Survey firms, harbour offices and water authorities need measurements and live pictures from coasts and lakes without paying for a crewed boat. They want a small uncrewed, solar-powered survey boat. Two people should launch it from a beach. It then follows waypoints or takes commands over the internet, sends video from above and below the water, and carries the customer's own sensor under the hull.

Weed, groundings and waves are normal. Someone alongside must be able to stop the motors by hand without losing the boat's position reports. It must stand ashore with its sensor fitted, and travel in a small van.

| Target | Limit |
|---|---|
| Volume | 60 boats a year |
| Cost | €5,000 to build; €20,000 tooling in all |
| Packed for transport | 1.85 × 0.90 × 0.65 m high |
| Mass without sensor | 28 kg |
| Draught of boat, loaded | 0.30 m |
| Sensor | 4 kg, up to 90 mm deep; four M6 screws on 50 × 120 mm; M12 four-pin lead, 12.8 V 1 A, RS-485 |
| Forward camera above water | at least 0.35 m |
| Full thrust | 60 N ahead; turns on the spot |
| Electrical supply | 12.8 V, 280 W at full thrust |
| Survey speed | 0.8 m/s |
| Clear day (4 h of full sun) | 6 h under way, with 6 h of video and sensor |
| Without sun | position and control for 3 days |
| Hand's push on the highest housing | 60 N |
| Environment | salt water, IP67, 70 °C in the sun |

**Design reasoning**

**Energy sets the deck**

I start with the day's energy. Navigation, relay and idle controllers should take about 86 Wh. Six hours of video and sensor take about 140 Wh, and six hours under way at an estimated 25 W another 150. That is 376 Wh, and four hours of full sun on a 100 W panel give 400 with its cells at 25 °C. An 80 W panel gives 320, which leaves under four hours under way. So the panel is 100 W: a flexible laminate of 564 × 1,110 mm, and the boat is built round it.

Two 12.8 V, 18 Ah lithium iron phosphate packs hold 461 Wh, more than a clear day's yield. At 86 Wh a day they keep navigation and radio alive for five days without sun, with the motors idle.

**Three hulls under one panel**

A single hull of 232 mm waterline beam holds the batteries and electronics, but it is tender. Even counted as a full rectangle, 1.45 × 0.232³ / 12 over the 0.0244 m³ that 25 kg displace gives a metacentric radius of only 62 mm, and the true plan gives less. Panel and deck sit high above that. A catamaran is stiff, but it leaves no wet keel on the centre line for sensor, camera and cooling, and it splits the electronics.

I choose a centre hull with two slim outer ones 320 mm to each side. Each has about 0.053 m² of waterplane, so the pair adds 2 × 0.053 × 0.32² / 0.0244, or about 0.44 m. Beam comes to about 775 mm over the screw heads.

Two aluminium tubes, 20 × 20 × 1.5 mm, tie the wings together. If people lift 29 kg by the side decks and the tubes alone carry it, each sees about 18 N m and 29 MPa. Between 20 and 70 °C the ASA hull outgrows each tube end by 260 × 50 × 72e-6 = 0.9 mm. The fore tube therefore lies on 2.5 mm beds of elastic sealant. The aft one is bonded to the stern plates, because it also steadies thrusters and mast.

**Thrust without a rudder**

One thruster and a rudder cannot turn the boat on the spot, and need a steering drive. Two thrusters 450 mm apart, one ahead and one astern at 30 N, give 13.5 N m. They hang in the tunnels between the hulls.

Each propeller is 76 mm across on a 40 mm hub, in a duct. For 30 N the jet through that ring must run at 3.0 m/s; pitch times speed, 65 mm at 3,000 rpm, is 3.25 m/s. The ideal jet power is 45 W, or 0.14 N m. The motor gives 0.3 N m, 94 W, so the propeller may be half as good as ideal.

The motor is a flooded outrunner on the propeller's own shaft. A gearbox or a dry motor would need a shaft seal. The 5 mm stainless shaft runs in water-lubricated PPS bushes. Thrust presses about 0.6 MPa on the aft bush's flange at 1.15 m/s: 0.7 MPa m/s against the 1.4 it is rated for.

A skeg of 4 mm aluminium stands ahead of each duct and runs under it. With two runners beside the keel camera, the skegs are also the boat's feet. They leave 104 mm under the sensor's mounting face.

**A camera that must be high, then low**

The camera needs height, yet a fixed mast with its whip stands 965 mm above the feet. A lift-off mast packs well but opens a wet connector on every trip. So the mast folds, with its lead inside. At work it leans 45° aft, which puts the head off the stern and away from the cells. It folds forward by 120°.

A 60 N push about 430 mm from the pivot gives 26 N m. The worst section is the hinge knuckle's 14.8 mm spigot, drilled off centre for the lead: about 100 MPa in 6061-T6. The knuckle lies on the floor of a pocket in the foot, so the 5 mm lock pin only keeps it from folding forward. An 8 mm plate under the deck carries the moment to the aft crossbeam.

**What €20,000 of tooling buys**

The tooling limit rules out injection moulds for large shells, and laid-up composite costs too many hours within €5,000. ASA sheet, thermoformed over raised tools, needs three: deck, hull, and one for both outer hulls, which are symmetrical. It asks for 3° of draft and for walls that thin as they draw: 3 mm in the deck, 2.8 and 2.6 below.

Pylon, nose cone, duct and two propellers would need five more moulds. At a guessed €5,000 each they alone break the limit, so they are printed in PA12. That also allows a curved lead way inside the strut. Plates are laser-cut; round parts are turned; the mast foot, camera housing and sensor mount are milled.

**Keeping water out and heat moving**

The deck is bonded over the hull's rim across a 2.5 mm gap and held by 23 screws. It never comes off. Batteries and electronics pass through a 180 × 730 mm hatch under the panel. Hatch screws and seal stand on a coaming 7 mm above a gutter, which drains through four 10 mm scuppers into the tunnels.

The electronics sit in a bought IP68 box. Its heat, perhaps 20 W, goes from an aluminium tray through a turned post into the water under the keel, at about 14 K from tray to wetted face. A fan could only stir the air in a sealed box.

Apart from the two battery leads, the leads to the box are threaded bare and get field-wired M12 plugs at the hatch, coded by kind. Motor leads rise inside the struts. The mast lead passes a gland in the foot and bends to about 24 mm when folded.

The stop is a magnetic cap over a reed switch, screwed on against an O-ring. Removing it drops the motor relay and leaves tracking powered. A corded key comes off faster, but weed can pull it.

**Order of building and service**

Outer hulls, bosses, foam and crossbeams go into the hull first, then the keel fittings, then the deck. Thrusters and mast are built on the bench and screwed on from outside. Batteries and box go in through the hatch, then lid and panel. To reach the box later, sixteen panel screws and twenty hatch screws come out, and the panel is peeled off its tape. That is slow, and is the price of a full-width panel.

**Check against the brief**

- Volume: not shown until the hours per boat are worked out; no process here needs more than 60 boats a year.
- Cost: not costed. Three forming tools, printed thruster parts and a bought box serve it. Quotes for tools and parts must come before release.
- Packed size: met, 1.64 × 0.78 × 0.57 m with the mast folded, against 1.85 × 0.90 × 0.65.
- Mass: 22 kg was my first estimate; the sums above reckon with 25. Both meet 28; to be weighed.
- Draught: about 229 mm loaded and some 10 mm more at the stern, by estimate; to be tested afloat.
- Sensor: met for 4 kg (10 N a screw), screws and lead, with 104 mm of depth for the 90. Its supply is missed at full thrust.
- Camera height: about 0.38 m above the loaded waterline, with the stern slightly down; to be tested with the draught.
- Thrust: to be tested. The motor has the torque, but the pitch leaves only 8% slip at 3,000 rpm, and the blade tips lie only some 40 mm under the surface and may draw air in chop. If thrust falls short in calm water, the propeller needs more pitch; if it draws air, it must sit deeper. Turning on the spot follows from the layout.
- Power: to be tested. Motors take 260 W, controls and video about 11, before losses in controllers and converters. The sensor's 13 W would pass 280, so the autopilot switches the sensor off at full thrust, which the buyer has yet to accept. Losses above 9 W call for a better propeller.
- Speed: to be tested, and with it the 25 W.
- Clear day: 174 Wh left for cruising, or 7 hours, if the 25 W holds and the cells stay at 25 °C. At 70 °C they lose about 18%, which leaves 328 Wh in all and only four hours under way: missed on the panel alone. Losses in charger and battery come off that too; to be tested. Question to the buyer: may the packs, charged beforehand, supply the rest?
- Without sun: met by radio, about 5 days with the motors idle. The internet link shares the video supply and is off. Since commands come over the internet, the autopilot wakes it for five minutes an hour: 6 hours at up to 11 W add 66 Wh to three days' 258. That is 324 of the 461, and leaves room for the 48 that a hot clear day (376 less 328) may draw from the packs first.
- Hand's push: met against the mast's stop: even at the head's tail, 510 mm along the mast, about 125 MPa at the worst section against a yield of 240. Forward against the lock pin, and sideways on the narrow foot, it is to be tested. The mast is no lifting handle.
- Environment: the box is bought to IP68; the whole boat at IP67 and the rigidly bonded aft crossbeam at 70 °C are to be tested. In salt water, stainless washers and rivet nuts can pit the skegs and keel guard, and must be insulated from them.
- Weed, groundings and waves: open. Some 175 N sideways at its foot bends a 4 mm skeg (96 × 4² / 6 × 193 / 280), so it needs a brace. Weed in the ducts and waves are to be tested.
- Beach: two people lift under 15 kg each. The sensor clears firm ground by 14 mm, but thin feet sink in sand and need wider soles.
- Stop by hand: missed as yet. Removing the cap stops the motors and leaves tracking on, but takes nearly five turns, which is too slow in an emergency. Before release the thread must become a quarter-turn bayonet, still without a cord. Its lugs on the switch's nose and a catch that the O-ring keeps shut have to be worked out, and its hold against weed and waves tested. The model still has the screw thread.

design.py (build123d, millimetres) builds the pieces and their assembly, and ends with product, the parts list, where each made piece names the folder of its shop programs. Its other words: bodies: what moves as one, the first standing still; joins: how the copies of a body hold; joints: a tree, each at 0 in the pose drawn; after: joints that move first; holds_by: the pair that keeps a setting, or hand, or load; stops: copies that meet at the end of a range; cables: drawn only; order: each copy with the way it comes from, and how far; show: about six seconds of the product at work; comes_out: pulls right out; in_place: wound, tied or threaded where it sits; yearly: how many are made in a year; spec: the ratings, loads, sizes and flows of such a product; drives: what moves each axis; tools: tool points with their payload; balances: it walks, flies, swims or balances. Part 1 of 4:

FILE: design.py
"""Solar survey trimaran: x to starboard, y forward, z up from the foot of the skegs."""
import functools
import math

from build123d import *


# Shells. The deck's plan at the foot of its skirt, starboard half from the stern: x, y, corner radius.
PLAN = ((35, -606, 34), (64, -555, 22), (276, -555, 22), (289, -622, 30), (354, -622, 30), (391, 330, 4000),
        (364, 652, 45), (126, 652, 40), (96, 840, 500), (34, 1016, 34))
WALL, HULL_WALL, FLOAT_WALL, BOND, DRAFT = 3, 2.8, 2.6, 0.15, 3  # deck, centre hull and outer hulls; a glue line; the draft of all three
SKIRT_Z, LEDGE_Z, DECK_Z, PAD_Z = 300, 321, 329, 332
SHELL_R, LEDGE_W, RISER_LEAN, RISER_R = 9, 15, 30, 6.5
PAD_TOP, PAD_FOOT = (568, -523, 602), (636, -530, 618)  # the panel's raised bed: width, aft, fore
KEEL_Z, AMA_Z, WET_Z, RIM_Z = 122, 174, 292, 314
FLOOR_Z, BRIDGE_Z = KEEL_Z + HULL_WALL, WET_Z + HULL_WALL  # inside of the keel and of the tunnel roofs
AMA_X, CENTRE_ROOT_R, CHINE_R = 320, 10, 8
# Control waterlines of the hulls: z, aft end, fore end, half beam, fullness, bluntness of the tips. Under water
CENTRE_LINES = [(WET_Z + 6, -580, 975, 126, 0.52, 0.08), (200, -560, 895, 118, 0.5, 0.08), (KEEL_Z, -530, 770, 100, 0.8, 0.08), (KEEL_Z, -450, 620, 58, 0.9, 0.08)]
AMA_LINES = [(WET_Z + 6, -606, 634, 35, 0.72, 0.117), (225, -590, 590, 30.5, 0.7, 0.117), (AMA_Z, -420, 540, 28, 0.78, 0.11), (AMA_Z, -200, 400, 13, 0.9, 0.08)]
# Each outer hull is a moulding of its own, bonded over a shallow stub under the tunnel roof
STUB_PLAN = ((8.5, -576, 8), (15, -535, 400), (23.5, -380, 3000), (31, 0, 9000), (24, 390, 3000), (15, 555, 400), (8.5, 600, 8))
STUB_Z, STUB_R, STUB_ROOT_R, FLOAT_TOP, FLOAT_LAP, BREATHER = WET_Z - 22, 7.5, 4.5, WET_Z - 2.5, 12, (8, -420)  # breather: diameter, y
# The deck is bonded over the hull's rim. The lap's gap takes up the shells' scatter; the screws go into holes drilled through both at the dry fit.
LAP_GAP, LAP_L, RIM_SCREW_Z, RIM_SCREW, RIM_PILOT, TRANSOM_SCREWS = 2.5, 12, 308, (4.2, 19), 3.3, 5
RIM_BLOCK, RIM_BLOCK_L = 12, 32  # backing blocks inside the rim, square ones in the two outer lobes
RIM_SCREWS = [(AMA_X, -622), (172, -555), (356, -570), (364, -360), (373, -140), (381, 80), (386, 300), (373, 540), (245, 652), (112, 740), (62, 935)]  # those along the sides and the bow
RIVET_D, RIVET_L, RIVET_HEAD, RIVET_H, RIVET_BULGE = 6, 18.5, 9, 2.6, (8.5, 1.5)  # lid, panel washers, pylons, skegs and guard are clamped on the tall heads
WASHER_T, SMALL_WASHER_T, LARGE_WASHER_T, SHIM_T, PLATE_T = 1, 0.8, 1.6, 0.5, 3
THIN_GASKET, THIN_GAP, GASKET, GASKET_GAP, SPONGE_GAP, SPONGE = 1, 0.8, 2, 1.6, 1.4, 4  # as cut, and squeezed: rubber by 20%, sponge by 30 to 35%
LIP, SEAT_LIP, GROMMET_HOLE, GROMMET_L = 0.6, 0.8, 12, 4  # a grommet is LIP narrower than what it seals, and SEAT_LIP wider than its hole
# Switches, charge socket, vent and the panel's gland screw into bosses that are cemented to the shells, so none has a nut out of reach. All
FITTING_THREAD, FITTING_HOLE, FITTING_BOSS, LEAD_IN = (12, 1.5), 12.5, (22, 12), 0.5  # thread: d, pitch; boss: diameter, length
GLAND_L = 8  # of its thread

# Hatch under the panel. Seal and screws stand on a raised coaming
HATCH_W, HATCH_L, HATCH_R, HATCH_Y, HATCH_T, HATCH_PAD = 180, 730, 30, 120, 4, 2
LANDING_Z, LANDING_W, LANDING_R, LANDING_LEAN = PAD_Z - 9, 31, (8, 8), 45  # the coaming's top; radii of the hollow and the rounded edges
GUTTER_Z, GUTTER_OUT, GUTTER_AFT, GUTTER_R, GUTTER_LINE = LANDING_Z - 7, 68, 48, 40, 52  # its outer wall, there narrower, and its middle, outward from the opening
GUTTER_X, GUTTER_Y = HATCH_W / 2 + GUTTER_LINE, HATCH_Y + HATCH_L / 2 + GUTTER_LINE
SCUPPERS = [(side * GUTTER_X, HATCH_Y + end * (HATCH_L / 2 + 5)) for side in (-1, 1) for end in (-1, 1)]
SCUPPER_D, SCUPPER_BORE, SCUPPER_SEAT, SCUPPER_BED = 22, 10, 14, 2  # its bed of sealant under the deck takes up the shells' scatter
HATCH_SEAL, HATCH_LINE, HATCH_LAP = (8, 16), 21, 27  # seal, screws and the lid's edge, outward from the opening
HATCH_SCREWS = ([(side * (HATCH_W / 2 + HATCH_LINE), HATCH_Y + (k / 7 - 0.5) * (HATCH_L - 2 * HATCH_R)) for side in (-1, 1) for k in range(8)]
                + [(side * HATCH_W / 4, HATCH_Y + end * (HATCH_L / 2 + HATCH_LINE)) for side in (-1, 1) for end in (-1, 1)])

# Solar panel. Screws hold all four edges, and reclosable tape holds its middle to the hatch lid; it slides under its washers as the deck expands.
PANEL_W, PANEL_L, PANEL_Y, LAMINATE_T = 564, 1110, 35, 2.5
CELL, CELL_T, CELL_CLIP, CELL_PITCH, CELL_COUNT, CELL_Y = 125, 0.5, 9, (127, 126), (4, 8), 13  # 10 of sealed laminate lie between any cell and any cut
EYELET_D, EYELET_EDGE, END_SCREW_X = RIVET_HEAD + 3, 12, 90
PANEL_SCREWS = ([(side * (PANEL_W / 2 - EYELET_EDGE), PANEL_Y + (k / 5 - 0.5) * (PANEL_L - 2 * EYELET_EDGE)) for side in (-1, 1) for k in range(6)]
                + [(side * END_SCREW_X, PANEL_Y + end * (PANEL_L / 2 - EYELET_EDGE)) for side in (-1, 1) for end in (-1, 1)])
TAPE, TAPE_AT = (25, 50), [(x, HATCH_Y + 220 * (k - 1.5)) for x in (-60, 60) for k in range(4)]
# Its potted outlet hangs in the starboard gutter, and the lead runs forward in the gutter to a gland.
PANEL_OUTLET, OUTLET, PANEL_GLAND, PANEL_CABLE = (GUTTER_X, 40), (20, 50, 10), (66, GUTTER_Y), 6
PANEL_Z = PAD_Z + LAMINATE_T
# The stop key screws onto the nose of the reed switch, and an O-ring under its rim keeps it tight.
KEY_AT, KEY_D, KEY_H, KEY_BREAK, KEY_Z = (212, -511), 16, 18, 1.5, PANEL_Z + 2
REED_L, REED_FLANGE, REED_FLATS, REED_NOTCH, REED_NOSE = 15, 17, (15, 3), 21, (10, 1.5, 7)  # flats: across, high; nose: thread, pitch, length
KEY_RING, KEY_GROOVE = (10, 1.5), (1.9, 1.2)  # O-ring: bore, cord; its groove: width, depth
KEY_TAPPED, KEY_DEPTH, MAGNET_D, MAGNET_H, KEY_TURNS = 9.5, 12.5, 8, 3, 8

# Mast and head
RAKE, FOLD = 45, 120
PIVOT_Y, PIVOT_Z, PIVOT_D, PIVOT_L, PIVOT_PRESS = -556, 345, 6, 10, 0.02
PIN_D, PIN_AT, PIN_PLAY, PIN_TRAVEL = 5, (-4.5, 24), 0.1, 36  # the lock pin, across and along the mast from its pivot
FOOT_W, FOOT_AFT, FOOT_FORE, FOOT_T, FOOT_R, CHEEK = 50, -27, 21, 5, 6, 6
LUG_X, LUG_SIDE = 14, [(FOOT_AFT, 0, 0), (FOOT_FORE, 0, 0), (FOOT_FORE, 9, 4), (-15, 36, 8), (FOOT_AFT, 36, 6)]  # y, z, corner radius; the lugs rise aft, for the stop and the lock pin
FOOT_HOLES, SPOT_R = [(x, y) for x in (-19.5, 19.5) for y in (-17, 15)], 5
STOP_FROM, STOP_R = -9, 5.5  # the knuckle lies on the floor of one pocket at work and of the other when folded
MAST_HOLE, BOSS_D, BOSS_L, MAST_CABLE, MAST_WAY = 22, 21.7, 16, 6, 7  # the foot's boss passes the deck and carries the lead's gland
FOOT_WELL, WAY_MOUTH = 16, (10, 60)  # the well over the gland and the mouth of the knuckle's way (diameter, angle) let the folded lead bend to four diameters
FOOT_Z, FOOT_PLATE_T = DECK_Z + THIN_GAP, 8
FOOT_PLATE_Z, FOOT_PLATE_PLAN = DECK_Z - WALL - BOND - FOOT_PLATE_T, [(FOOT_W / 2, FOOT_AFT + 4, FOOT_R), (FOOT_W / 2, 30, 100), (12, 249, 4)]
KNUCKLE_D, KNUCKLE_W, KNUCKLE_END, KNUCKLE_BREAK, FLAT_END, SLOT_W, SLOT_END = 24, 17, 39, 0.5, 33.5, 10.4, 12
LUG_GAP = KNUCKLE_W + 2 * (SHIM_T + 0.1)
SPIGOT, WAY_OFFSET = (14.8, 40), 2.7  # the knuckle's spigot in the mast; the cable way passes beside the lock pin
MAST_D, MAST_WALL, MAST_TO = 18, 1.5, 402
LOCK_AT, LOCK_CLEAR, LOCK_PILOT = (68, 392), 3.2, 2.3  # locking screws, along the mast from its pivot
HEAD_W, HEAD_L, HEAD_Y, HEAD_Z, HEAD_H, HEAD_WALL, HEAD_R = 48, 196, -884, 608, 35, 2.5, 4
HEAD_KNEE, HEAD_TAIL, SOCKET_WALL, LID_T, LID_BEVEL = -9, 18, 3, 3, 2
LID_HOLES = [(x, y) for x in (-19.5, 19.5) for y in (-93, -31, 31, 93)]
LID_Z, POST_D, COLLAR_D = HEAD_Z + HEAD_H + SPONGE_GAP, 9.2, 5.5
WHIP_Y, WHIP_HOLE, EYE_Z = -63, 8.5, 20  # from the middle of the head's underside
COIL_FROM, COIL_R, COIL_PITCH, COIL_TURNS, COIL_WIRE = 98, 4, 8, 6, 2  # the whip's open coil
GNSS_Y, RADIO_Y, MODEM_Y, HEAD_PLUG_Y, HEAD_PLUG = -32, 2, 26, 8, (22, 14, 9)
LENS_D, LENS_L, CAMERA_W, CAMERA_L, EYE_D, EYE_T, EYE_WALL = 12, 8, 19, 12, 16, 2, 4.5

# Thrusters, in their own frame: z forward from the pod's aft face, y up. All
THRUSTER_X, THRUSTER_Y, THRUSTER_Z = 225, -450, 140
POD_D, POD_L, POD_BORE, CONE_L, CONE_SEAT = 40, 48, 16, 24, 8
STRUT_TOP = WET_Z - RIVET_H - THRUSTER_Z
FLANGE_W, FLANGE_L, FLANGE_T, FLANGE_AT = 68, 72, 8, 27
FLANGE_HOLES = [(x, y) for x in (-26, 26) for y in (-22, 22)]
MOTOR_CABLE, LEAD_R, LEAD_BEND, LEAD_HOLE, LEAD_WAY = 6.5, 12, 22, 7, 36  # the hull's hole has room to tie the lead to its draw cord
MOTOR_PCD, MOTOR_ANGLES, MOTOR_SEAT = 29, (30, 150, 270), 5
MOTOR_HOLES = [(MOTOR_PCD / 2 * math.cos(math.radians(a)), MOTOR_PCD / 2 * math.sin(math.radians(a))) for a in MOTOR_ANGLES]
RING_T = 6
DUCT_FOIL = [(45, 0), (42, -4), (39.5, -22), (39.5, -44), (40.5, -56), (42.5, -56), (46.5, -30), (48.5, -8)]
TUBE_NOSE, TUBE_FLANGE, TUBE_STEP, TUBE_END = 3, -11, -14, -36
SPIGOT_D, TUBE_FLANGE_D, STEP_D, TUBE_D, BUSH_D, BUSH_PRESS, SHAFT_D = 15.8, 38, 13, 10, 7, 0.08, 5
BUSH_BORE = SHAFT_D + 0.1  # as sold; it closes to 5 F10 when the bush is pressed in
STATOR_D, STATOR_L, BELL_D, BELL_FLOOR, BELL_END, BELL_HOLES = 28, 20, 35, -38, -43, [(-9.5, 0), (9.5, 0)]
SHAFT_FORE, SHAFT_AFT, JOURNAL_D, PRESS_D, CLIP_AT, GROOVE_D, GROOVE_W, SHAFT_BREAK = 9, -47, 4.95, 5.02, 5.5, 4, 0.8, 0.4  # 0.5 of end play
CLIP_D, CLIP_T = 9, 0.7
PROP_D, PROP_PITCH, BLADES, BLADE_AT, PROP_SEAT = 76, 65, 3, -31, -48
BLADE_ROWS = [(12, 26, 4), (21, 33, 3.4), (29, 32, 2.6), (34, 26, 2.1), (PROP_D / 2 - 0.7, 14, 1.6)]  # radius, chord, thickness
# A skeg is a bent L whose flange points inboard; its heel runs aft under the duct. Holes: inboard from the fin, forward from SKEG_AT
SKEG_T, SKEG_R, SKEG_AT, SKEG_ROOT, SKEG_FLANGE = 4, 5, 150, 96, 60
SKEG_HOLES, SKEG_TOP = [(x, y) for x in (20, 50) for y in (-32, 32)], WET_Z - RIVET_H
PACKER_T, PACKER_HOLE, PACKER_RIM = 2.5, RIVET_HEAD + 0.5, 10  # packers are cemented to the hull a tenth below the rivet nuts' heads, and take the prying of skegs and guard
SKEG_HEEL = [(80, 42, 40), (-60, 22, 8), (-60, 0, 8), (115, 0, 60)]  # forward from the pod, up from the floor, corner radius

HOUSING_Y, HOUSING_Z, HOUSING_H, HOUSING_W = 461, KEEL_Z - GASKET_GAP - 50, 50, 48  # y of its front face, z of its underside
HOUSING_PLAN = [(-24, 0, 0), (-24, -60, 60), (-6, -112, 6), (6, -112, 6), (24, -60, 60), (24, 0, 0)]
HOUSING_HOLES, HOUSING_LEAD = [(x, y) for x in (-13, 13) for y in (-18, -60)], (0, -39)
HOUSING_BORE, HOUSING_DEPTH, HOLDER_D, HOLDER_T, GLAND_WAY = 28, 46, 30, 5, 20
HOLDER_PRESS, HOLDER_LEAD, LENS_SEAT = 0.2, 0.8, LENS_D + 0.2
ORING_BORE, ORING_CORD, ORING_GROOVE = 34, 2, (33.4, 38.8, 1.6)  # groove: inner, outer, depth
WINDOW_W, WINDOW_T, BEZEL_T, WINDOW_HOLES = 46, 5, 1.5, [(x, y) for x in (-18, 18) for y in (-18, 18)]
# The guard's two runners shield the camera and are the boat's front feet.
GUARD_T, GUARD_R, GUARD_W, GUARD_SPLAY, GUARD_ENDS, GUARD_FOOT = 3, 4, 76, 20, (335, 547), (365, 440)  # GUARD_W: the flat of its web
GUARD_ROWS, GUARD_PITCH, GUARD_PLATE, GUARD_FRAME = (359, 535), 48, (64, 18, 4), 27
GUARD_TOP, GUARD_PLAY, GUARD_EYE = KEEL_Z - RIVET_H, 1.5, 12  # its opening clears the housing, and reaches forward over the window
PAYLOAD_Y, PAYLOAD_W, PAYLOAD_L, PAYLOAD_T, PAYLOAD_R, PAYLOAD_BREAK = 120, 76, 160, 16, 20, 2  # under the centre of buoyancy
PAYLOAD_PAD = (70, 94, 8)  # gasket: width, length, radius
PAYLOAD_HOLES = [(x, y) for x in (-25, 25) for y in (-35, 35)]
PAYLOAD_FACE = [(x, y) for x in (-25, 25) for y in (-60, 60)]  # four M6 for the customer's sensor
SOCKET_AT, SWITCH_AT, CHARGE_AT, VENT_AT = (0, 225), (-200, 530), (200, 530), (200, 460)
DRAINS = [(0, -260, KEEL_Z), (-AMA_X, 60, AMA_Z), (AMA_X, 60, AMA_Z)]
DRAIN_D, DRAIN_FLANGE, DRAIN_T, DRAIN_L = 12, 20, 8, 2.3  # the bush ends under the floor, so that the hull runs dry
PROBE_AT = (0, -160)
# The cooler leads the electronics' heat from their tray through the keel into the water, and is the datum of their box: one screw draws the tray
# down on its spigot, which squeezes a sponge ring between its shoulder and the box's floor. The box's feet are then shimmed to the hangers.
COOLER_AT, COOLER_D, COOLER_FLANGE, COOLER_THREAD = (0, -106), 38, (58, 6), (40, 1.5, 13)  # thread: d, pitch, length
COOLER_SPIGOT, COOLER_SEAT, COOLER_RING, COOLER_SEAL_GAP, HEAT_PAD = 24, 28, 44, 2.6, 0.5  # seat: the hole in the box's floor; ring: it backs the floor
COOLER_SCREW, COOLER_TAPPED, COOLER_SCREW_HOLE, COOLER_WASHER = 5, 12, 6.5, (5.3, 15, 1.2)

BEAM_Y, BEAM_L, BEAM_W, BEAM_H, BEAM_WALL = (THRUSTER_Y + SKEG_AT - 15, 605), 520, 20, 20, 1.5
BEAM_BED_L, BEAM_BED = 140, 2.5  # each end of the fore beam lies on a bed of elastic sealant, which lets the hull expand under it; it cures with the beam on spacers
FOAM, FOAM_AT = (84, 300, 34), [(x, y) for x in (-218, 218) for y in (-50, 280)]  # bonded to hull and deck, they make a sandwich of each wing
BOW_FOAM, BOW_FOAM_Y, BOW_TAPER = (116, 180, 100), 725, 10
BATTERY, BATTERY_Y, BATTERY_PLUG = (98, 151, 95), (335, 510), (15, 55)
BEARER, BEARER_Y = (60, 20, 15), [y + s * 45 for y in BATTERY_Y for s in (-1, 1)]
SHEET, BEND_R = 2, 2
CRADLE_Z, CRADLE_IN = FLOOR_Z + BEARER[2], (BATTERY[0] + 1, BATTERY[1] + 1)
CRADLE_SIDE, CRADLE_SIDE_L, CRADLE_LIP, CRADLE_LIP_W = 45, 140, 20, 80
CRADLE_NOTCH, CRADLE_WINDOW = (40, 57, 5), (64, 56, 8)  # the notch in each end lets a driver down to the camera's screws: width, start, radius
BOX, BOX_Y, BOX_Z, BOX_LID, BOX_END, BOX_FLANGE = (160, 360, 90), -10, 187, 15, 6, 14
BOX_POSTS = [(x, y) for x in (-73, 73) for y in (-172, 172)]
BOX_FEET = [(x, y) for x in (-71, 71) for y in (-187, 187)]
HANGER_W, HANGER_IN, HANGER_SPAN, HANGER_Y, BOX_SHIM = 40, 166, 320, 180, 2  # the hangers are bonded in a jig that sits on the cooler
# Every lead plugs into an end wall of the box: end (-1 aft, 1 forward), x, height. Only leads of one kind share a coding.
ENTRIES = {"port motor": (-1, -33, 24), "starboard motor": (-1, 33, 24),  # M12 L-coded, 16 A
           "mast": (-1, 0, 54), "stop key": (-1, 46, 54),  # M12 A-coded: 12 and 3 pins
           "main switch": (1, -56, 24), "camera": (1, -28, 24), "leak": (1, -46, 54), "payload": (1, 46, 54),  # M12 B, D, C and A-coded, the last 8 pins
           "panel": (1, 28, 24), "charge": (1, 56, 24),  # M12 T-coded, 12 A
           "aft battery": (1, 15, 54), "fore battery": (1, -15, 54), "vent": (-1, -46, 54)}  # M20, 30 A; M12
SMALL_PLUG, LARGE_PLUG, ENTRY_DEPTH = (12, 20, 60), (20, 25, 55), 12  # thread, diameter, length from the wall
SOCKET_HEX, SOCKET_NOSE = 4, (6, 14)  # an M12 socket outside the wall: its hexagon, and the thread that takes the plug
TRAY, TRAY_BOSS = (146, 316), 4
TRAY_Z = BOX_Z + WALL + TRAY_BOSS
TRAY_HOLES = [(x, y) for x in (-45, 45) for y in (-150, 150)]
BOARD, BOARD_R, BOARD_Y, BOARD_T, STANDOFF = (136, 100), 3, 92, 1.6, 8
BOARD_HOLES = [(x, y) for x in (-63, 63) for y in (-45, 45)]
BOARD_Z = TRAY_Z + STANDOFF
# Sockets on the power board, each kind of its own type or size: batteries, charger, speed controllers;
# main switch, stop key, computer, autopilot, payload, leak probe, mast
POWER_SOCKETS = {"J1": (-11, 38), "J2": (11, 38), "J3": (0, -42), "J4": (-46, -42), "J5": (46, -42)}
XT60, XT30 = (15.6, 8.2, 16, 7.2, 4.5), (10.2, 5.2, 12, 5, 1.8)  # width, depth, height, pitch, hole
POWER_PLUGS = {"J1": XT60, "J2": XT60, "J3": XT60, "J4": XT30, "J5": XT30}
SIGNAL_SOCKETS = {"J6": (-60, 24), "J7": (60, 8), "J8": (-60, -21), "J9": (60, -17), "J10": (48, 42), "J11": (-48, 42), "J12": (-60, 3)}
SIGNAL_PINS = {"J6": 4, "J7": 2, "J8": 7, "J9": 9, "J10": 5, "J11": 3, "J12": 6}
CHARGER, CHARGER_Y, CHARGER_HOLES = (113, 100, 40), -32, [(x, y) for x in (-50, 50) for y in (-44, 44)]
ESC, ESC_AT, ESC_HOLES = (22, 36, 10), [(-33, -118), (33, -118)], [(-15, 0), (15, 0)]
SHELF, SHELF_Y, SPACER_L = (136, 124), -68, 45
SHELF_HOLES = [(x, y) for x in (-63, 63) for y in (-32, 56)]
SHELF_Z = TRAY_Z + SHEET + SPACER_L
COMPUTER_AT, COMPUTER_HOLES = (-28, -8), [(x, y) for x in (-24.5, 24.5) for y in (-19, 39)]  # 58 x 49 of a Raspberry Pi
PILOT_AT, PILOT_HOLES = (32, -20), [(x, y) for x in (-16, 16) for y in (-33, 33)]

UP, DOWN, FORE, AFT, PORT, STARBOARD = (0, 0, 1), (0, 0, -1), (0, 1, 0), (0, -1, 0), (-1, 0, 0), (1, 0, 0)
BASE, TOP = (Align.CENTER, Align.CENTER, Align.MIN), (Align.CENTER, Align.CENTER, Align.MAX)
CLEAR = {2.5: 2.9, 3: 3.4, 4: 4.5}
CLINCH_HOLE = {3: 4.2, 4: 5.4}
SEAT = {2.5: (3.5, 6), 3: (4, 8), 4: (5, 9.5), 6: (7, 11)}  # holes for heat-set inserts: diameter, depth


def tan(degrees):
    return math.tan(math.radians(degrees))


def shifted(points, x, y):
    return [(a + x, b + y) for a, b in points]


def mirrored(half):
    """A whole outline from its starboard half."""
    return [*half, *[(-x, y, radius) for x, y, radius in reversed(half)]]


def outline(corners):
    """A polygon of (x, y, corner radius)."""
    with BuildSketch(mode=Mode.PRIVATE) as sketch:
        Polygon(*[c[:2] for c in corners], align=None)
        for x, y, radius in corners:
            if radius:
                fillet(sketch.vertices().sort_by_distance((x, y))[0], radius)
    return sketch.face()


def section_of(*points):
    """Half a section of (radius, z), to be revolved about z."""
    with BuildSketch(Plane.XZ, mode=Mode.PRIVATE) as sketch:
        Polygon(*points, align=None)
    return sketch.sketch


def pierced(width, length, radius, *holes, at=(0, 0)):
    """A rounded rectangle with groups of holes, each (diameter, places)."""
    with BuildSketch(mode=Mode.PRIVATE) as sketch:
        with Locations(at):
            RectangleRounded(width, length, radius)
        for diameter, places in holes:
            with Locations(*places):
                Circle(diameter / 2, mode=Mode.SUBTRACT)
    return sketch.face()


def annulus(bore, outside):
    return pierced_holes((outside, [(0, 0)])).face() - pierced_holes((bore, [(0, 0)]))


def pierced_holes(*holes):
    """Groups of circles, each (diameter, places)."""
    with BuildSketch(mode=Mode.PRIVATE) as sketch:
        for diameter, places in holes:
            with Locations(*places):
                Circle(diameter / 2)
    return sketch.sketch


def edges_at(part, z):
    return [e for e in part.edges() if all(abs(e.position_at(t).Z - z) < 1e-3 for t in (0, 0.5, 1))]


def insert_seat(d):
    Hole(SEAT[d][0] / 2, depth=SEAT[d][1])


def facing(point, way=UP):
    """A place whose z axis points that way."""
    return Plane(point, z_dir=way).location


# ---------------------------------------------------------------- shells
@functools.cache
def plan(inset=0, half=PLAN):
    return plan(0, half).offset_2d(-inset) if inset else outline(mirrored(half)).outer_wire()


def band(z0, inset0, z1, inset1, half=PLAN):
    """A drafted body between two insets of a plan."""
    return Solid.make_loft([Pos(0, 0, z0) * plan(inset0, half), Pos(0, 0, z1) * plan(inset1, half)], ruled=True)


def skirt_inset(z):
    return (z - SKIRT_Z) * tan(DRAFT)


def hull_inset(z):
    return skirt_inset(RIM_SCREW_Z) + WALL + LAP_GAP + (RIM_SCREW_Z - z) * tan(DRAFT)


@functools.cache
def rim_places():
    """Where each rim screw bears on the skirt, and the skirt's normal there."""
    places = []
    for x, y in [(0, PLAN[0][1])] + [(side * x, y) for x, y in RIM_SCREWS for side in (-1, 1)]:
        point = plan().closest_points((x, y, 0))[0]
        out = (point - plan(WALL).closest_points(point)[0]).normalized()
        point += Vector(0, 0, RIM_SCREW_Z) - out * skirt_inset(RIM_SCREW_Z)
        places.append((point, (out + Vector(0, 0, tan(DRAFT))).normalized()))
    return places


def hatch_plan(grow, *holes):
    return pierced(HATCH_W + 2 * grow, HATCH_L + 2 * grow, HATCH_R + grow, *holes, at=(0, HATCH_Y))


def gutter_plan(grow):
    """The foot of the gutter's outer wall."""
    return pierced(HATCH_W + 2 * (GUTTER_OUT + grow), HATCH_L + GUTTER_OUT + GUTTER_AFT + 2 * grow, GUTTER_R + grow, at=(0, HATCH_Y + (GUTTER_OUT - GUTTER_AFT) / 2))


def inner_edge(part, z):
    """The edge of the opening in the level face at height z."""
    return next(f for f in part.faces().filter_by(Plane.XY) if abs(f.center().Z - z) < 1e-3 and f.inner_wires()).inner_wires()[0].edges()


def deck_form(depth, foot=SKIRT_Z):
    """The solid under the deck's outside (depth 0) or under its inside (depth WALL)."""
    ledge, pad, landing, gutter, (hollow, rounded) = LEDGE_Z - depth, PAD_Z - depth, LANDING_Z - depth, GUTTER_Z - depth, LANDING_R
    lean, shoulder = depth * tan(45 - RISER_LEAN / 2), LANDING_W - depth * tan(45 - LANDING_LEAN / 2)
    with BuildPart(mode=Mode.PRIVATE) as form:
        add(band(foot, depth + skirt_inset(foot), ledge, depth + skirt_inset(ledge)))
        fillet(edges_at(form.part, ledge), SHELL_R - depth)
        add(band(ledge, LEDGE_W + lean, DECK_Z - depth, LEDGE_W + lean + (DECK_Z - LEDGE_Z) * tan(RISER_LEAN)))
        fillet(edges_at(form.part, DECK_Z - depth), SHELL_R - depth)
        fillet(inner_edge(form.part, ledge), RISER_R + depth)
        for (width, aft, fore), z, radius in ((PAD_FOOT, DECK_Z - depth, 24), (PAD_TOP, pad, 12)):
            with BuildSketch(Plane.XY.offset(z)):
                with Locations((0, (aft + fore) / 2)):
                    RectangleRounded(width, fore - aft, radius)
        loft(ruled=True)
        # the hatch: a gutter, the coaming that rises from it, and its inner flange, which is cut open at the level of the skirt's foot
        loft([Pos(0, 0, z) * gutter_plan(lean + (z - gutter) * tan(RISER_LEAN)) for z in (gutter, pad)], ruled=True, mode=Mode.SUBTRACT)
        loft([Pos(0, 0, z) * hatch_plan(shoulder + (landing - z) * tan(LANDING_LEAN)) for z in (gutter, landing)], ruled=True)
        fillet(edges_at(form.part, gutter), hollow + depth)
        fillet([*inner_edge(form.part, pad), *edges_at(form.part, landing)], rounded - depth)
        loft([Pos(0, 0, z) * hatch_plan(depth - (LANDING_Z - z) * tan(DRAFT)) for z in (foot, landing)], ruled=True, mode=Mode.SUBTRACT)
        fillet(inner_edge(form.part, landing), rounded - depth)
    return form.part


def hollowed(outside, inside, z):
    """The shell between two forms that are both open at height z."""
    mouths = [[f for f in form.faces().filter_by(Plane.XY) if abs(f.center().Z - z) < 1e-3][0] for form in (outside, inside)]
    skins = [f for form, mouth in zip((outside, inside), mouths) for f in form.faces() if not f.is_same(mouth)]
    openings = [Face(wide, [narrow]) for narrow, wide in zip(*(mouth.inner_wires() for mouth in mouths))]
    return Solid(Shell([*skins, *openings, Face(mouths[0].outer_wire(), [mouths[1].outer_wire()])]))


# Holes through the level faces of the deck: z of the outside, diameter, places
DECK_HOLES = [(DECK_Z, CLEAR[4], shifted(FOOT_HOLES, 0, PIVOT_Y)), (DECK_Z, MAST_HOLE, [(0, PIVOT_Y)]), (PAD_Z, FITTING_HOLE, [KEY_AT]),
              (PAD_Z, RIVET_D, PANEL_SCREWS), (LANDING_Z, RIVET_D, HATCH_SCREWS), (GUTTER_Z, SCUPPER_BORE, SCUPPERS), (GUTTER_Z, FITTING_HOLE, [PANEL_GLAND])]


def make_deck():
    with BuildPart() as deck:
        add(hollowed(deck_form(0), deck_form(WALL), SKIRT_Z))
        with Locations(*[facing(*place) for place in rim_places()]):
            Cylinder(CLEAR[4] / 2, 4 * WALL, mode=Mode.SUBTRACT)
        for z, diameter, places in DECK_HOLES:
            with BuildSketch(Plane.XY.offset(z + 1)):
                add(pierced_holes((diameter, places)))
        extrude(amount=-WALL - 2, mode=Mode.SUBTRACT)
    return deck.part


def hull_point(lines, down, around):
    """A point of a hull's skin: down runs from the tunnel roof (0) to the flat of the keel (1), around from the stem."""
    z, aft, fore, half, full, blunt = (sum(math.comb(3, k) * down**k * (1 - down) ** (3 - k) * value for k, value in enumerate(column)) for column in zip(*lines))
    across = full * math.sin(around) + (1 - full) * math.sin(around) ** 3
    along = (1 + blunt) * math.cos(around) - blunt * math.cos(3 * around)
    return Vector(half * across, (aft + fore) / 2 + (fore - aft) / 2 * along, z)


def float_body(lines, depth, waterlines=12, points=48, step=1e-3):
    """One hull, lofted through its waterlines, depth inside its skin."""
    wires = []
    for down in (k / waterlines for k in range(waterlines + 1)):
        ring = []
        for turn in (2 * math.pi * (k / points + 1 / 4) for k in range(points)):
            around = turn - 0.35 * math.sin(2 * turn)  # closer at stem and stern
            skin = lambda a, b: hull_point(lines, down + a, around + b)
            out = (skin(0, step) - skin(0, -step)).cross(skin(step, 0) - skin(-step, 0)).normalized()
            if not down:  # the top waterline stays level
                out = Vector(out.X, out.Y) / (1 - out.Z**2)
            ring.append(skin(0, 0) - out * depth)
        wires.append(Wire([Edge.make_spline(ring, periodic=True, parameters=list(range(points + 1)))]))
    return Solid.make_loft(wires)


def stub(depth):
    bottom, top = STUB_Z + depth, WET_Z + 2 * HULL_WALL
    return band(bottom, depth - depth * tan(DRAFT), top, depth - (top - STUB_Z) * tan(DRAFT), STUB_PLAN)


def hull_form(depth, top=RIM_Z):
    """The solid within the hull's outside (depth 0) or within its inside (depth HULL_WALL)."""
    roof = WET_Z + depth
    with BuildPart(mode=Mode.PRIVATE) as form:
        add(band(roof, hull_inset(roof) + depth, top, hull_inset(top) + depth))
        fillet(edges_at(form.part, roof), CHINE_R - depth)
        add(float_body(CENTRE_LINES, depth))
        fillet(inner_edge(form.part, roof), CENTRE_ROOT_R + depth)
        with Locations((-AMA_X, 0), (AMA_X, 0)):
            add(stub(depth))
        fillet(edges_at(form.part, STUB_Z + depth), STUB_R - depth)
        tunnels = max(form.faces().filter_by(Plane.XY), key=lambda f: len(f.inner_wires()))
        fillet([edge for root in tunnels.inner_wires() if abs(root.center().X) > AMA_X / 2 for edge in root.edges()], STUB_ROOT_R + depth)
    return form.part


SIDES = (-THRUSTER_X, THRUSTER_X)
PYLON_AT = [(x, THRUSTER_Y + FLANGE_AT) for x in SIDES]
FLANGE_LEAD = (0, LEAD_BEND - FLANGE_AT)
PYLON_SCREWS = [p for at in PYLON_AT for p in shifted(FLANGE_HOLES, *at)]
SKEG_SCREWS = [(side * (THRUSTER_X - x), THRUSTER_Y + SKEG_AT + y) for side in (-1, 1) for x, y in SKEG_HOLES]
GUARD_SCREWS = [(side * GUARD_PITCH / 2, y) for y in GUARD_ROWS for side in (-1, 1)]
KEEL_SCREWS = shifted(HOUSING_HOLES, 0, HOUSING_Y) + shifted(PAYLOAD_HOLES, 0, PAYLOAD_Y)
# Holes through the level faces of the hull: z of the outside, diameter, places
HULL_HOLES = [(WET_Z, RIVET_D, PYLON_SCREWS + SKEG_SCREWS), (WET_Z, LEAD_WAY, [(x, THRUSTER_Y + LEAD_BEND) for x in SIDES]),
              (WET_Z, FITTING_HOLE, [SWITCH_AT, CHARGE_AT, VENT_AT]), (WET_Z, SCUPPER_SEAT, SCUPPERS), (STUB_Z, BREATHER[0], [(-AMA_X, BREATHER[1]), (AMA_X, BREATHER[1])]),
              (KEEL_Z, CLEAR[4], KEEL_SCREWS), (KEEL_Z, RIVET_D, GUARD_SCREWS), (KEEL_Z, GLAND_WAY, shifted([HOUSING_LEAD], 0, HOUSING_Y)),
              (KEEL_Z, FITTING_HOLE, [SOCKET_AT]), (KEEL_Z, COOLER_THREAD[0] + 0.5, [COOLER_AT]), (KEEL_Z, DRAIN_D, [DRAINS[0][:2]])]


def make_hull():
    with BuildPart() as hull:
        add(hollowed(hull_form(0), hull_form(HULL_WALL), RIM_Z))
        with Locations(*[facing(*place) for place in rim_places()]):
            Cylinder(RIM_PILOT / 2, 4 * WALL, align=TOP, mode=Mode.SUBTRACT)
        for z, diameter, places in HULL_HOLES:
            with BuildSketch(Plane.XY.offset(z - 1)):
                add(pierced_holes((diameter, places)))
        extrude(amount=HULL_WALL + 2, mode=Mode.SUBTRACT)
    return hull.part


def float_form(depth, top=FLOAT_TOP):
    with BuildPart(mode=Mode.PRIVATE) as form:
        add(float_body(AMA_LINES, depth))
        split(bisect_by=Plane.XY.offset(top), keep=Keep.BOTTOM)
    return form.part


def make_float():
    with BuildPart() as shell:
        add(hollowed(float_form(0), float_form(FLOAT_WALL), FLOAT_TOP))
        with Locations((0, *DRAINS[1][1:])):
            Cylinder(DRAIN_D / 2, 4 * FLOAT_WALL, mode=Mode.SUBTRACT)
    return shell.part


def make_float_sealant():
    with BuildPart() as sealant:
        add(float_form(FLOAT_WALL))
        split(bisect_by=Plane.XY.offset(FLOAT_TOP - FLOAT_LAP))
        add(stub(0), mode=Mode.SUBTRACT)
    return sealant.part


def make_rim_sealant():
    low, high = SKIRT_Z, SKIRT_Z + LAP_L
    with BuildPart() as sealant:
        add(band(low, WALL + skirt_inset(low), high, WALL + skirt_inset(high)))
        add(band(low, hull_inset(low), high, hull_inset(high)), mode=Mode.SUBTRACT)
        with Locations(*[facing(*place) for place in rim_places()]):
            Cylinder(RIM_SCREW[0] / 2, 4 * WALL, align=TOP, mode=Mode.SUBTRACT)
    return sealant.part


def make_rim_block(length=RIM_BLOCK_L):
    """z runs out along its screw and y up; the face is bevelled to lie on the hull's rim."""
    with BuildPart() as block:
        Box(length, RIM_BLOCK, 2 * RIM_BLOCK)
        split(bisect_by=Plane.XY.rotated((2 * DRAFT, 0, 0)), keep=Keep.BOTTOM)
        Cylinder(RIM_PILOT / 2, 4 * RIM_BLOCK, mode=Mode.SUBTRACT)
    return block.part


def make_lobe_block():
    return make_rim_block(RIM_BLOCK)


SCUPPER_H, SCUPPER_PILOT = GUTTER_Z - WALL - SCUPPER_BED - BRIDGE_Z, SCUPPER_SEAT / 2 - 0.1
SCUPPER_PROFILE = [(SCUPPER_PILOT - LEAD_IN, -HULL_WALL), (SCUPPER_PILOT, LEAD_IN - HULL_WALL), (SCUPPER_PILOT, 0), (SCUPPER_D / 2, 0), (SCUPPER_D / 2, SCUPPER_H)]


def make_scupper():
    """Cemented into the tunnel roof; the deck is drilled through it at the dry fit."""
    with BuildPart() as scupper:
        revolve(section_of((SCUPPER_BORE / 2, -HULL_WALL), *SCUPPER_PROFILE, (SCUPPER_BORE / 2, SCUPPER_H)))
    return scupper.part


def make_fitting_boss():
    """z = 0 lies on the shell, where a fitting locates it while the cement sets."""
    diameter, length = FITTING_BOSS
    with BuildPart() as boss:
        extrude(annulus(FITTING_THREAD[0], diameter), amount=length)
        chamfer(boss.faces().sort_by(Axis.Z)[0].outer_wire().edges(), LEAD_IN)
    return boss.part


def make_hatch_lid():
    with BuildPart() as lid:
        extrude(hatch_plan(HATCH_LAP, (CLEAR[4], HATCH_SCREWS)), amount=HATCH_T)
    return lid.part


def make_hatch_gasket():
    with BuildPart() as gasket:
        extrude(hatch_plan(HATCH_SEAL[1]) - hatch_plan(HATCH_SEAL[0]), amount=SPONGE)
    return gasket.part


def make_hatch_pad():
    with BuildPart() as pad:
        with BuildSketch():
            add(hatch_plan(0))
            with Locations(*TAPE_AT):
                RectangleRounded(TAPE[0] + 4, TAPE[1] + 4, 3, mode=Mode.SUBTRACT)
        extrude(amount=HATCH_PAD)
    return pad.part


def make_rivet_nut(grip):
    """As set; its head stands on z = 0, and its thread begins beyond the bulge."""
    shank, bore, (bulge, height), end = RIVET_D / 2, CLEAR[4] / 2, RIVET_BULGE, RIVET_H - RIVET_L
    with BuildPart() as nut:
        revolve(section_of((bore, RIVET_H), (RIVET_HEAD / 2 - 0.3, RIVET_H), (RIVET_HEAD / 2, RIVET_H - 0.3), (RIVET_HEAD / 2, 0), (shank, 0), (shank, -grip), (bulge / 2, -grip),
                           (bulge / 2, -grip - height), (shank, -grip - height), (shank, end), (0, end), (0, end + 1), (2, end + 1), (2, -grip - height), (bore, 0.4 - grip - height)))
    return nut.part


DRAIN_PROFILE = [(DRAIN_FLANGE / 2 - 1, -DRAIN_T), (DRAIN_FLANGE / 2, 1 - DRAIN_T), (DRAIN_FLANGE / 2, 0), (DRAIN_D / 2 - 0.1, 0),
                 (DRAIN_D / 2 - 0.1, DRAIN_L - 0.5), (DRAIN_D / 2 - 0.6, DRAIN_L)]


def make_drain_bush():
    with BuildPart() as bush:
        revolve(section_of((3, -DRAIN_T), *DRAIN_PROFILE, (3, DRAIN_L)))  # M6
    return bush.part


def make_crossbeam():
    with BuildPart() as beam:
        with BuildSketch(Plane.YZ):
            Rectangle(BEAM_W, BEAM_H)
            Rectangle(BEAM_W - 2 * BEAM_WALL, BEAM_H - 2 * BEAM_WALL, mode=Mode.SUBTRACT)
        extrude(amount=BEAM_L / 2, both=True)
    return beam.part


def make_beam_sealant():
    with BuildPart() as sealant:
        Box(BEAM_BED_L, BEAM_W, BEAM_BED, align=BASE)
    return sealant.part


def make_wing_foam():
    with BuildPart() as foam:
        Box(*FOAM)
    return foam.part


def make_bow_foam():
    width, length, height = BOW_FOAM
    with BuildPart() as foam:
        for side in (-1, 1):
            with BuildSketch(Plane.XY.offset(side * height / 2)):
                half, taper = width / 2 + side * height / 2 * tan(BOW_TAPER), length / 2 * tan(BOW_TAPER)
                Polygon((-half - taper, -length / 2), (half + taper, -length / 2), (half - taper, length / 2), (taper - half, length / 2), align=None)
        loft(ruled=True)
    return foam.part


# ---------------------------------------------------------------- panel and stop key
def make_laminate():
    with BuildPart() as laminate:
        with BuildSketch():
            add(pierced(PANEL_W, PANEL_L, 10, (EYELET_D, PANEL_SCREWS), at=(0, PANEL_Y)))
            with Locations((KEY_AT[0], KEY_AT[1] - REED_NOTCH / 2)):  # notch round the reed switch
                SlotCenterToCenter(REED_NOTCH, REED_NOTCH, rotation=90, mode=Mode.SUBTRACT)
        extrude(amount=LAMINATE_T)
        extrude(pierced(*OUTLET[:2], 4, at=PANEL_OUTLET), amount=-OUTLET[2])
        chamfer(edges_at(laminate.part, -OUTLET[2]), 1)
    return laminate.part


def make_panel_tape():
    """Both halves, engaged, drawn as one piece"""
    with BuildPart() as tape:
        Box(*TAPE, PAD_Z - HATCH_TOP, align=BASE)
    return tape.part


def make_solar_cell():
    with BuildPart() as cell:
        with BuildSketch() as wafer:
            Rectangle(CELL, CELL)
            chamfer(wafer.vertices(), CELL_CLIP)
        extrude(amount=CELL_T)
    return cell.part


def make_reed_switch():
    (nose, _, length), (width, depth), (flats, height), seat = REED_NOSE, KEY_GROOVE, REED_FLATS, KEY_Z - PAD_Z
    with BuildPart() as reed:
        Cylinder(FITTING_THREAD[0] / 2, REED_L, align=TOP)
        Cylinder(REED_FLANGE / 2, seat, align=BASE)
        Cylinder(nose / 2, seat + length, align=BASE)
        chamfer(edges_at(reed.part, -REED_L) + edges_at(reed.part, seat + length), 1)
        extrude(Pos(0, 0, seat) * annulus(nose, nose + 2 * width), amount=-depth, mode=Mode.SUBTRACT)
        with Locations(*[(side * flats, 0, seat) for side in (-1, 1)]):
            Box(flats, REED_FLANGE, height, align=TOP, mode=Mode.SUBTRACT)
    return reed.part


KEY_CORE = REED_NOSE[0] - REED_NOSE[1]


def make_stop_key():
    with BuildPart() as key:
        Cylinder(KEY_D / 2, KEY_H, align=BASE)
        chamfer(edges_at(key.part, KEY_H), KEY_BREAK)
        with Locations(facing((0, 0, 0), DOWN)):
            CounterBoreHole(KEY_CORE / 2, REED_NOSE[0] / 2, KEY_TAPPED, depth=KEY_DEPTH)  # M10, with the magnet beyond it
    return key.part


# ---------------------------------------------------------------- mast
ON_MAST = Pos(0, PIVOT_Y, PIVOT_Z) * Rot(RAKE, 0, 0)
ON_HEAD = Pos(0, HEAD_Y, HEAD_Z)
ON_FOOT = Pos(0, PIVOT_Y, FOOT_Z)
PIVOT_H, STOP_LEANS = PIVOT_Z - FOOT_Z, (RAKE, RAKE - FOLD)
_, PIN_Y, PIN_H = (ON_FOOT.inverse() * ON_MAST * Pos(0, *PIN_AT)).position
FOOT_PAD = (FOOT_W, FOOT_FORE - FOOT_AFT, FOOT_R)
FOOT_MIDDLE = (0, (FOOT_AFT + FOOT_FORE) / 2)


def make_mast_foot():
    """A base with two lugs and their sloping cheeks; the boss beneath locates it in the deck and takes the lead's gland."""
    half = [(FOOT_W / 2, 0, 0), (FOOT_W / 2, FOOT_T, 0), (LUG_X + 0.5 + CHEEK, FOOT_T, 0), (LUG_X + 0.5, FOOT_T + CHEEK, 0), (LUG_X, FOOT_T + CHEEK, 0), (LUG_X, FOOT_W, 0)]
    with BuildPart() as foot:
        extrude(pierced(*FOOT_PAD, at=FOOT_MIDDLE), amount=FOOT_W)
        extrude(Plane.YZ * outline(LUG_SIDE), amount=FOOT_W, both=True, mode=Mode.INTERSECT)
        extrude(Plane.XZ * outline(mirrored(half)), amount=FOOT_W, both=True, mode=Mode.INTERSECT)
        with BuildSketch(Plane.XY.offset(FOOT_T)):  # flats for the screws
            with Locations(*[(math.copysign(LUG_X + 2 * SPOT_R, x), y + math.copysign(SPOT_R, y)) for x, y in FOOT_HOLES]):
                RectangleRounded(4 * SPOT_R, 4 * SPOT_R, SPOT_R)
        extrude(amount=CHEEK, mode=Mode.SUBTRACT)
        Cylinder(BOSS_D / 2, BOSS_L, align=TOP)
        chamfer(foot.faces().sort_by(Axis.Z)[0].edges(), 0.5)
        for lean, side in zip(STOP_LEANS, (1, -1)):
            with BuildSketch(Plane(Pos(0, 0, PIVOT_H) * Rot(lean + 90, 0, 0)).offset(side * KNUCKLE_D / 2)):
                with Locations((0, STOP_FROM)):
                    RectangleRounded(LUG_GAP, 2 * FOOT_W, STOP_R, align=(Align.CENTER, Align.MIN))
            extrude(amount=-side * FOOT_W, mode=Mode.SUBTRACT)
        extrude(Plane.YZ * pierced_holes((PIVOT_D - PIVOT_PRESS, [(0, PIVOT_H)]), (PIN_D + PIN_PLAY, [(PIN_Y, PIN_H)])), amount=FOOT_W, both=True, mode=Mode.SUBTRACT)
        extrude(pierced_holes((CLEAR[4], FOOT_HOLES)), amount=FOOT_T, mode=Mode.SUBTRACT)
        with Locations((0, 0, GLAND_L - BOSS_L)):
            Cylinder(FOOT_WELL / 2, FOOT_W, align=BASE, mode=Mode.SUBTRACT)
            Cylinder(FITTING_THREAD[0] / 2, GLAND_L, align=TOP, mode=Mode.SUBTRACT)  # M12 x 1.5
    return foot.part


def make_foot_gasket():
    with BuildPart() as gasket:
        extrude(pierced(*FOOT_PAD, (CLEAR[4], FOOT_HOLES), (MAST_HOLE, [(0, 0)]), at=FOOT_MIDDLE), amount=THIN_GASKET)
    return gasket.part


def make_foot_plate():
    """Takes the mast's moment as a lever: its aft end lies under the stern lobe, its fore end on the aft crossbeam."""
    with BuildPart() as plate:
        with BuildSketch():
            add(outline(mirrored(FOOT_PLATE_PLAN)))
            add(pierced_holes((4, FOOT_HOLES), (MAST_HOLE, [(0, 0)])), mode=Mode.SUBTRACT)  # M4
        extrude(amount=FOOT_PLATE_T, dir=UP)
    return plate.part


def make_knuckle():
    """z runs up the mast from the pivot. The fork leaves the middle free for the cable."""
    with BuildPart() as knuckle:
        with BuildSketch(Plane.XZ):
            Circle(KNUCKLE_D / 2)
            Rectangle(KNUCKLE_D, KNUCKLE_END, align=(Align.CENTER, Align.MIN))
            Rectangle(SPIGOT[0], KNUCKLE_END + SPIGOT[1], align=(Align.CENTER, Align.MIN))
            split(bisect_by=Plane.YZ)
        revolve()
        chamfer([max(edges_at(knuckle.part, z), key=lambda edge: edge.radius) for z in (KNUCKLE_END, KNUCKLE_END + SPIGOT[1])], KNUCKLE_BREAK)
        with Locations((0, WAY_OFFSET, SLOT_END)):
            Cylinder(MAST_WAY / 2, 2 * sum(SPIGOT), align=BASE, mode=Mode.SUBTRACT)
            Cone(WAY_MOUTH[0] / 2, MAST_WAY / 2, (WAY_MOUTH[0] - MAST_WAY) / 2 / tan(WAY_MOUTH[1] / 2), align=BASE, mode=Mode.SUBTRACT)
            Box(SLOT_W, 2 * KNUCKLE_D, 2 * KNUCKLE_D, align=TOP, mode=Mode.SUBTRACT)
        with Locations(*[(side * (KNUCKLE_W + KNUCKLE_D) / 2, 0, FLAT_END) for side in (-1, 1)]):
            Box(KNUCKLE_D, 2 * KNUCKLE_D, 2 * KNUCKLE_D, align=TOP, mode=Mode.SUBTRACT)
        extrude(Plane.YZ * pierced_holes((PIVOT_D + PIN_PLAY, [(0, 0)]), (PIN_D + PIN_PLAY, [PIN_AT])), amount=KNUCKLE_D, both=True, mode=Mode.SUBTRACT)
        with Locations(facing((0, -SPIGOT[0] / 2, LOCK_AT[0]), AFT)):
            Hole(LOCK_PILOT / 2, depth=SPIGOT[0] / 2)
    return knuckle.part

def make_lock_pin():
    """z points out of the starboard lug. Its two balls, which stand out beyond the port lug until the button is pressed, are left off"""
    with BuildPart() as pin:
        revolve(section_of((0, -2 * LUG_X - 5), (PIN_D / 2 - 0.8, -2 * LUG_X - 5), (PIN_D / 2, -2 * LUG_X - 4), (PIN_D / 2, 0), (4.5, 0), (4.5, 1), (3.5, 3), (3.5, 5), (5, 7), (5, 8), (2, 8), (2, 10), (0, 10)))
    return pin.part


def make_dowel():
    with BuildPart() as dowel:
        Cylinder(PIVOT_D / 2, PIVOT_L, align=BASE)
        chamfer(dowel.edges().filter_by(GeomType.CIRCLE), 0.6)
    return dowel.part


def make_mast():
    with BuildPart() as mast:
        with BuildSketch(Plane.XY.offset(KNUCKLE_END)):
            Circle(MAST_D / 2)
            Circle(MAST_D / 2 - MAST_WALL, mode=Mode.SUBTRACT)
        extrude(amount=MAST_TO - KNUCKLE_END)
        for z, way, diameter in zip(LOCK_AT, (AFT, FORE), (LOCK_CLEAR, LOCK_PILOT)):
            with Locations(facing((0, 0, z), way)):
                Cylinder(diameter / 2, MAST_D, align=BASE, mode=Mode.SUBTRACT)
    return mast.part


def head_form(depth):
    """The wedge of the head, level on top and rising aft of its knee."""
    with BuildPart(mode=Mode.PRIVATE) as form:
        extrude(pierced(HEAD_W - 2 * depth, HEAD_L - 2 * depth, HEAD_R - depth), amount=HEAD_H)
        with BuildSketch(Plane.YZ):
            Polygon((HEAD_L / 2, depth), (HEAD_KNEE, depth), (-HEAD_L / 2, HEAD_TAIL + depth), (-HEAD_L / 2, HEAD_H), (HEAD_L / 2, HEAD_H), align=None)
        extrude(amount=HEAD_W, both=True, mode=Mode.INTERSECT)
    return form.part


def make_head():
    mast = ON_HEAD.inverse() * ON_MAST
    eye = facing((0, HEAD_L / 2, EYE_Z), FORE)
    with BuildPart() as head:
        add(head_form(0))
        add(head_form(HEAD_WALL), mode=Mode.SUBTRACT)
        with BuildSketch():  # screw posts
            with Locations(*LID_HOLES):
                Circle(POST_D / 2)
        extrude(amount=HEAD_H)
        with Locations(mast * Pos(0, 0, MAST_TO + GROMMET_L)):
            Cylinder(MAST_D / 2 + SOCKET_WALL, 62, align=TOP)
        with Locations(eye):
            Cylinder(EYE_D / 2 + 2, EYE_WALL, align=TOP)
        with Locations((0, (HEAD_L - EYE_WALL - LENS_L) / 2, 0)):  # saddle for the lens
            Box(LENS_D + 4, EYE_WALL + LENS_L, EYE_Z - 1, align=BASE)
        add(head_form(0), mode=Mode.INTERSECT)
        with Locations(mast * Pos(0, 0, MAST_TO)):
            Cylinder((MAST_D + 0.3) / 2, 60, align=TOP, mode=Mode.SUBTRACT)
            Cylinder(GROMMET_HOLE / 2, 3 * GROMMET_L, mode=Mode.SUBTRACT)
        with Locations(mast * facing((0, 0, LOCK_AT[1]), FORE)):
            Cylinder(LOCK_CLEAR / 2, MAST_D, align=BASE, mode=Mode.SUBTRACT)
        with Locations(eye):
            CounterBoreHole(LENS_SEAT / 2, (EYE_D + 0.3) / 2, EYE_T, depth=EYE_WALL + LENS_L + 1)
        with Locations(*[(x, y, HEAD_H + SPONGE_GAP) for x, y in LID_HOLES]):
            Cylinder(COLLAR_D / 2, SPONGE_GAP, align=TOP)  # the lid stops on these collars
            insert_seat(2.5)
    return head.part


def make_head_gasket():
    with BuildPart() as gasket:
        with BuildSketch():
            RectangleRounded(HEAD_W, HEAD_L, HEAD_R)
            RectangleRounded(HEAD_W - 18, HEAD_L - 18, HEAD_R, mode=Mode.SUBTRACT)
            add(pierced_holes((COLLAR_D, LID_HOLES)), mode=Mode.SUBTRACT)
        extrude(amount=GASKET)
    return gasket.part


def make_head_lid():
    with BuildPart() as lid:
        extrude(pierced(HEAD_W, HEAD_L, HEAD_R, (CLEAR[2.5], LID_HOLES), (WHIP_HOLE, [(0, WHIP_Y)])), amount=LID_T)
        chamfer(lid.faces().sort_by(Axis.Z)[-1].outer_wire().edges(), LID_BEVEL)
    return lid.part


def make_head_window():
    with BuildPart() as window:
        Cylinder(EYE_D / 2, EYE_T, align=TOP)
    return window.part


def make_whip():
    top, rod = COIL_FROM + COIL_PITCH * COIL_TURNS, 1.2
    with BuildPart() as whip:
        with BuildLine() as coil:
            Helix(COIL_PITCH, COIL_PITCH * COIL_TURNS, COIL_R, center=(0, 0, COIL_FROM))
        with BuildSketch(Plane(coil.line @ 0, z_dir=coil.line % 0)):
            Circle(COIL_WIRE / 2)
        sweep(is_frenet=True)
        with Locations(*[facing((COIL_R / 2, 0, z), STARBOARD) for z in (COIL_FROM, top)]):  # the legs that lead the coil back to the rod
            Cylinder(rod + 0.2, COIL_R + 2 * rod + 0.4)
        with BuildSketch(Plane.XZ):
            with BuildLine():
                Polyline((13, 8), (13, 0), (4, 0), (4, -10), (0, -10), (0, COIL_FROM), (rod, COIL_FROM), (rod, 72), (3.5, 68), (3.5, 27), (5, 20))
                RadiusArc((5, 20), (13, 8), 13)  # domed base
            make_face()
        revolve()
        revolve(section_of((0, top), (rod, top), (rod, 251), (2.8, 254), (2.8, 275), (1.1, 278), (1.1, 313), (1.8, 314), (1.8, 318), (0, 318)))
    return whip.part


def make_camera():
    """z looks out of the lens."""
    with BuildPart() as camera:
        Cylinder(LENS_D / 2, LENS_L, align=TOP)
        chamfer(camera.edges().sort_by(Axis.Z)[-1], 1)
        with BuildSketch(Plane.XY.offset(-LENS_L)):
            RectangleRounded(CAMERA_W, CAMERA_W, 2)
        extrude(amount=-CAMERA_L)
    return camera.part


def make_gnss():
    with BuildPart() as gnss:
        Box(25, 25, 4, align=TOP)  # ceramic patch
        with Locations((0, 0, -4)):
            Box(28, 28, 4, align=TOP)
    return gnss.part


def make_modem():
    with BuildPart() as modem:
        Box(30, 26, 4, align=BASE)
        Box(26, 22, 6, align=BASE)
    return modem.part


def make_radio():
    with BuildPart() as radio:
        Box(29, 21, 1.6, align=BASE)
        Box(25, 17, 4.2, align=BASE)
    return radio.part


def make_cellular_antenna():
    with BuildPart() as antenna:
        Box(0.5, 48, 15)
    return antenna.part


def make_head_plug():
    with BuildPart() as plug:
        Box(*HEAD_PLUG, align=TOP)
    return plug.part


# ---------------------------------------------------------------- thrusters
def make_pylon():
    level = lambda y: Plane((0, y, FLANGE_AT), x_dir=(1, 0, 0), z_dir=(0, 1, 0))
    with BuildPart() as pylon:
        for y, chord, thickness in ((8, 44, 15), (STRUT_TOP - FLANGE_T - 14, 56, 16), (STRUT_TOP - FLANGE_T - 4, 58, 18), (STRUT_TOP - FLANGE_T + 1, 66, 26)):
            with BuildSketch(level(y)):
                Ellipse(thickness / 2, chord / 2)
        loft(ruled=True)
        Cylinder(POD_D / 2, POD_L, align=BASE)
        with Locations((0, 0, POD_L)):
            Cylinder(POD_D / 2 + 0.3, CONE_L, align=BASE, mode=Mode.SUBTRACT)  # room for the nose cone
        with BuildSketch(level(STRUT_TOP)):
            add(pierced(FLANGE_W, FLANGE_L, 10, (CLEAR[4], FLANGE_HOLES)))
        extrude(amount=-FLANGE_T)
        with Locations(facing((0, STRUT_TOP, LEAD_BEND), FORE)):
            Hole(GROMMET_HOLE / 2, depth=GROMMET_L)
        Cylinder(POD_BORE / 2, SHAFT_FORE + 3, align=BASE, mode=Mode.SUBTRACT)
        with BuildLine(Plane.YZ):  # the motor lead's way up the strut
            FilletPolyline((LEAD_R, -2), (LEAD_R, LEAD_BEND), (STRUT_TOP + 1, LEAD_BEND), radius=LEAD_BEND)
        with BuildSketch(Plane.XY.offset(-2)):
            with Locations((0, LEAD_R)):
                Circle(MOTOR_CABLE / 2 + 1.5)
        sweep(mode=Mode.SUBTRACT)
        with Locations(*[(x, y, POD_L) for x, y in MOTOR_HOLES]):
            CounterBoreHole(CLEAR[3] / 2, 3.3, POD_L - MOTOR_SEAT, depth=POD_L)
        with Locations((0, 0, POD_L)):
            CounterBoreHole(2, POD_BORE / 2, 3, depth=11)
    return pylon.part


def make_nose_cone():
    with BuildPart() as cone:
        with BuildSketch(Plane.XZ):
            Ellipse(POD_D / 2, CONE_L)
            Rectangle(POD_D, POD_D, align=(Align.MIN, Align.MIN), mode=Mode.INTERSECT)
        revolve()
        Cylinder(SPIGOT_D / 2 - 0.1, 3, align=TOP)
        chamfer(edges_at(cone.part, -3), 0.5)
        with Locations((0, 0, CONE_L)):
            CounterBoreHole(CLEAR[3] / 2, 3.3, CONE_L - CONE_SEAT, depth=2 * CONE_L)
    return cone.part


def make_duct():
    with BuildPart() as duct:
        with BuildSketch(Plane.XZ):
            with BuildLine():
                Spline(*reversed(DUCT_FOIL[:5]), *reversed(DUCT_FOIL[5:]))
                Line(*DUCT_FOIL[4:6])
            make_face()
        revolve()
        Cylinder(POD_D / 2, RING_T, align=TOP)
        with BuildSketch(Plane.XY.offset(-2)):  # four vanes
            with PolarLocations(POD_D / 2 + 11.5, 4, start_angle=45):
                Rectangle(26, 3.5)
        extrude(amount=-8)
        with BuildSketch():
            add(pierced_holes((POD_BORE, [(0, 0)]), (CLEAR[3], MOTOR_HOLES)))
            with Locations((0, LEAD_R / 2)):
                SlotCenterToCenter(LEAD_R, MOTOR_CABLE + 2, rotation=90)
        extrude(amount=-RING_T, mode=Mode.SUBTRACT)
        with Locations((0, 0, -RING_T)):
            Cylinder(POD_D / 2, RING_T, align=TOP, mode=Mode.SUBTRACT)
    return duct.part


TUBE_FORE = [(SPIGOT_D / 2 - 0.5, TUBE_NOSE), (SPIGOT_D / 2, TUBE_NOSE - 0.5), (SPIGOT_D / 2, -RING_T), (TUBE_FLANGE_D / 2, -RING_T)]
TUBE_AFT = [(TUBE_FLANGE_D / 2, TUBE_FLANGE), (STEP_D / 2, TUBE_FLANGE), (STEP_D / 2, TUBE_STEP), (TUBE_D / 2 - 0.025, TUBE_STEP),
            (TUBE_D / 2 - 0.025, TUBE_END + 0.3), (TUBE_D / 2 - 0.325, TUBE_END)]


def make_bearing_tube():
    with BuildPart() as tube:
        revolve(section_of((BUSH_D / 2, TUBE_NOSE), *TUBE_FORE, *TUBE_AFT, (BUSH_D / 2, TUBE_END)))
        extrude(pierced_holes((3, MOTOR_HOLES), (LEAD_HOLE, [(0, LEAD_R)])), amount=TUBE_FLANGE, mode=Mode.SUBTRACT)
    return tube.part
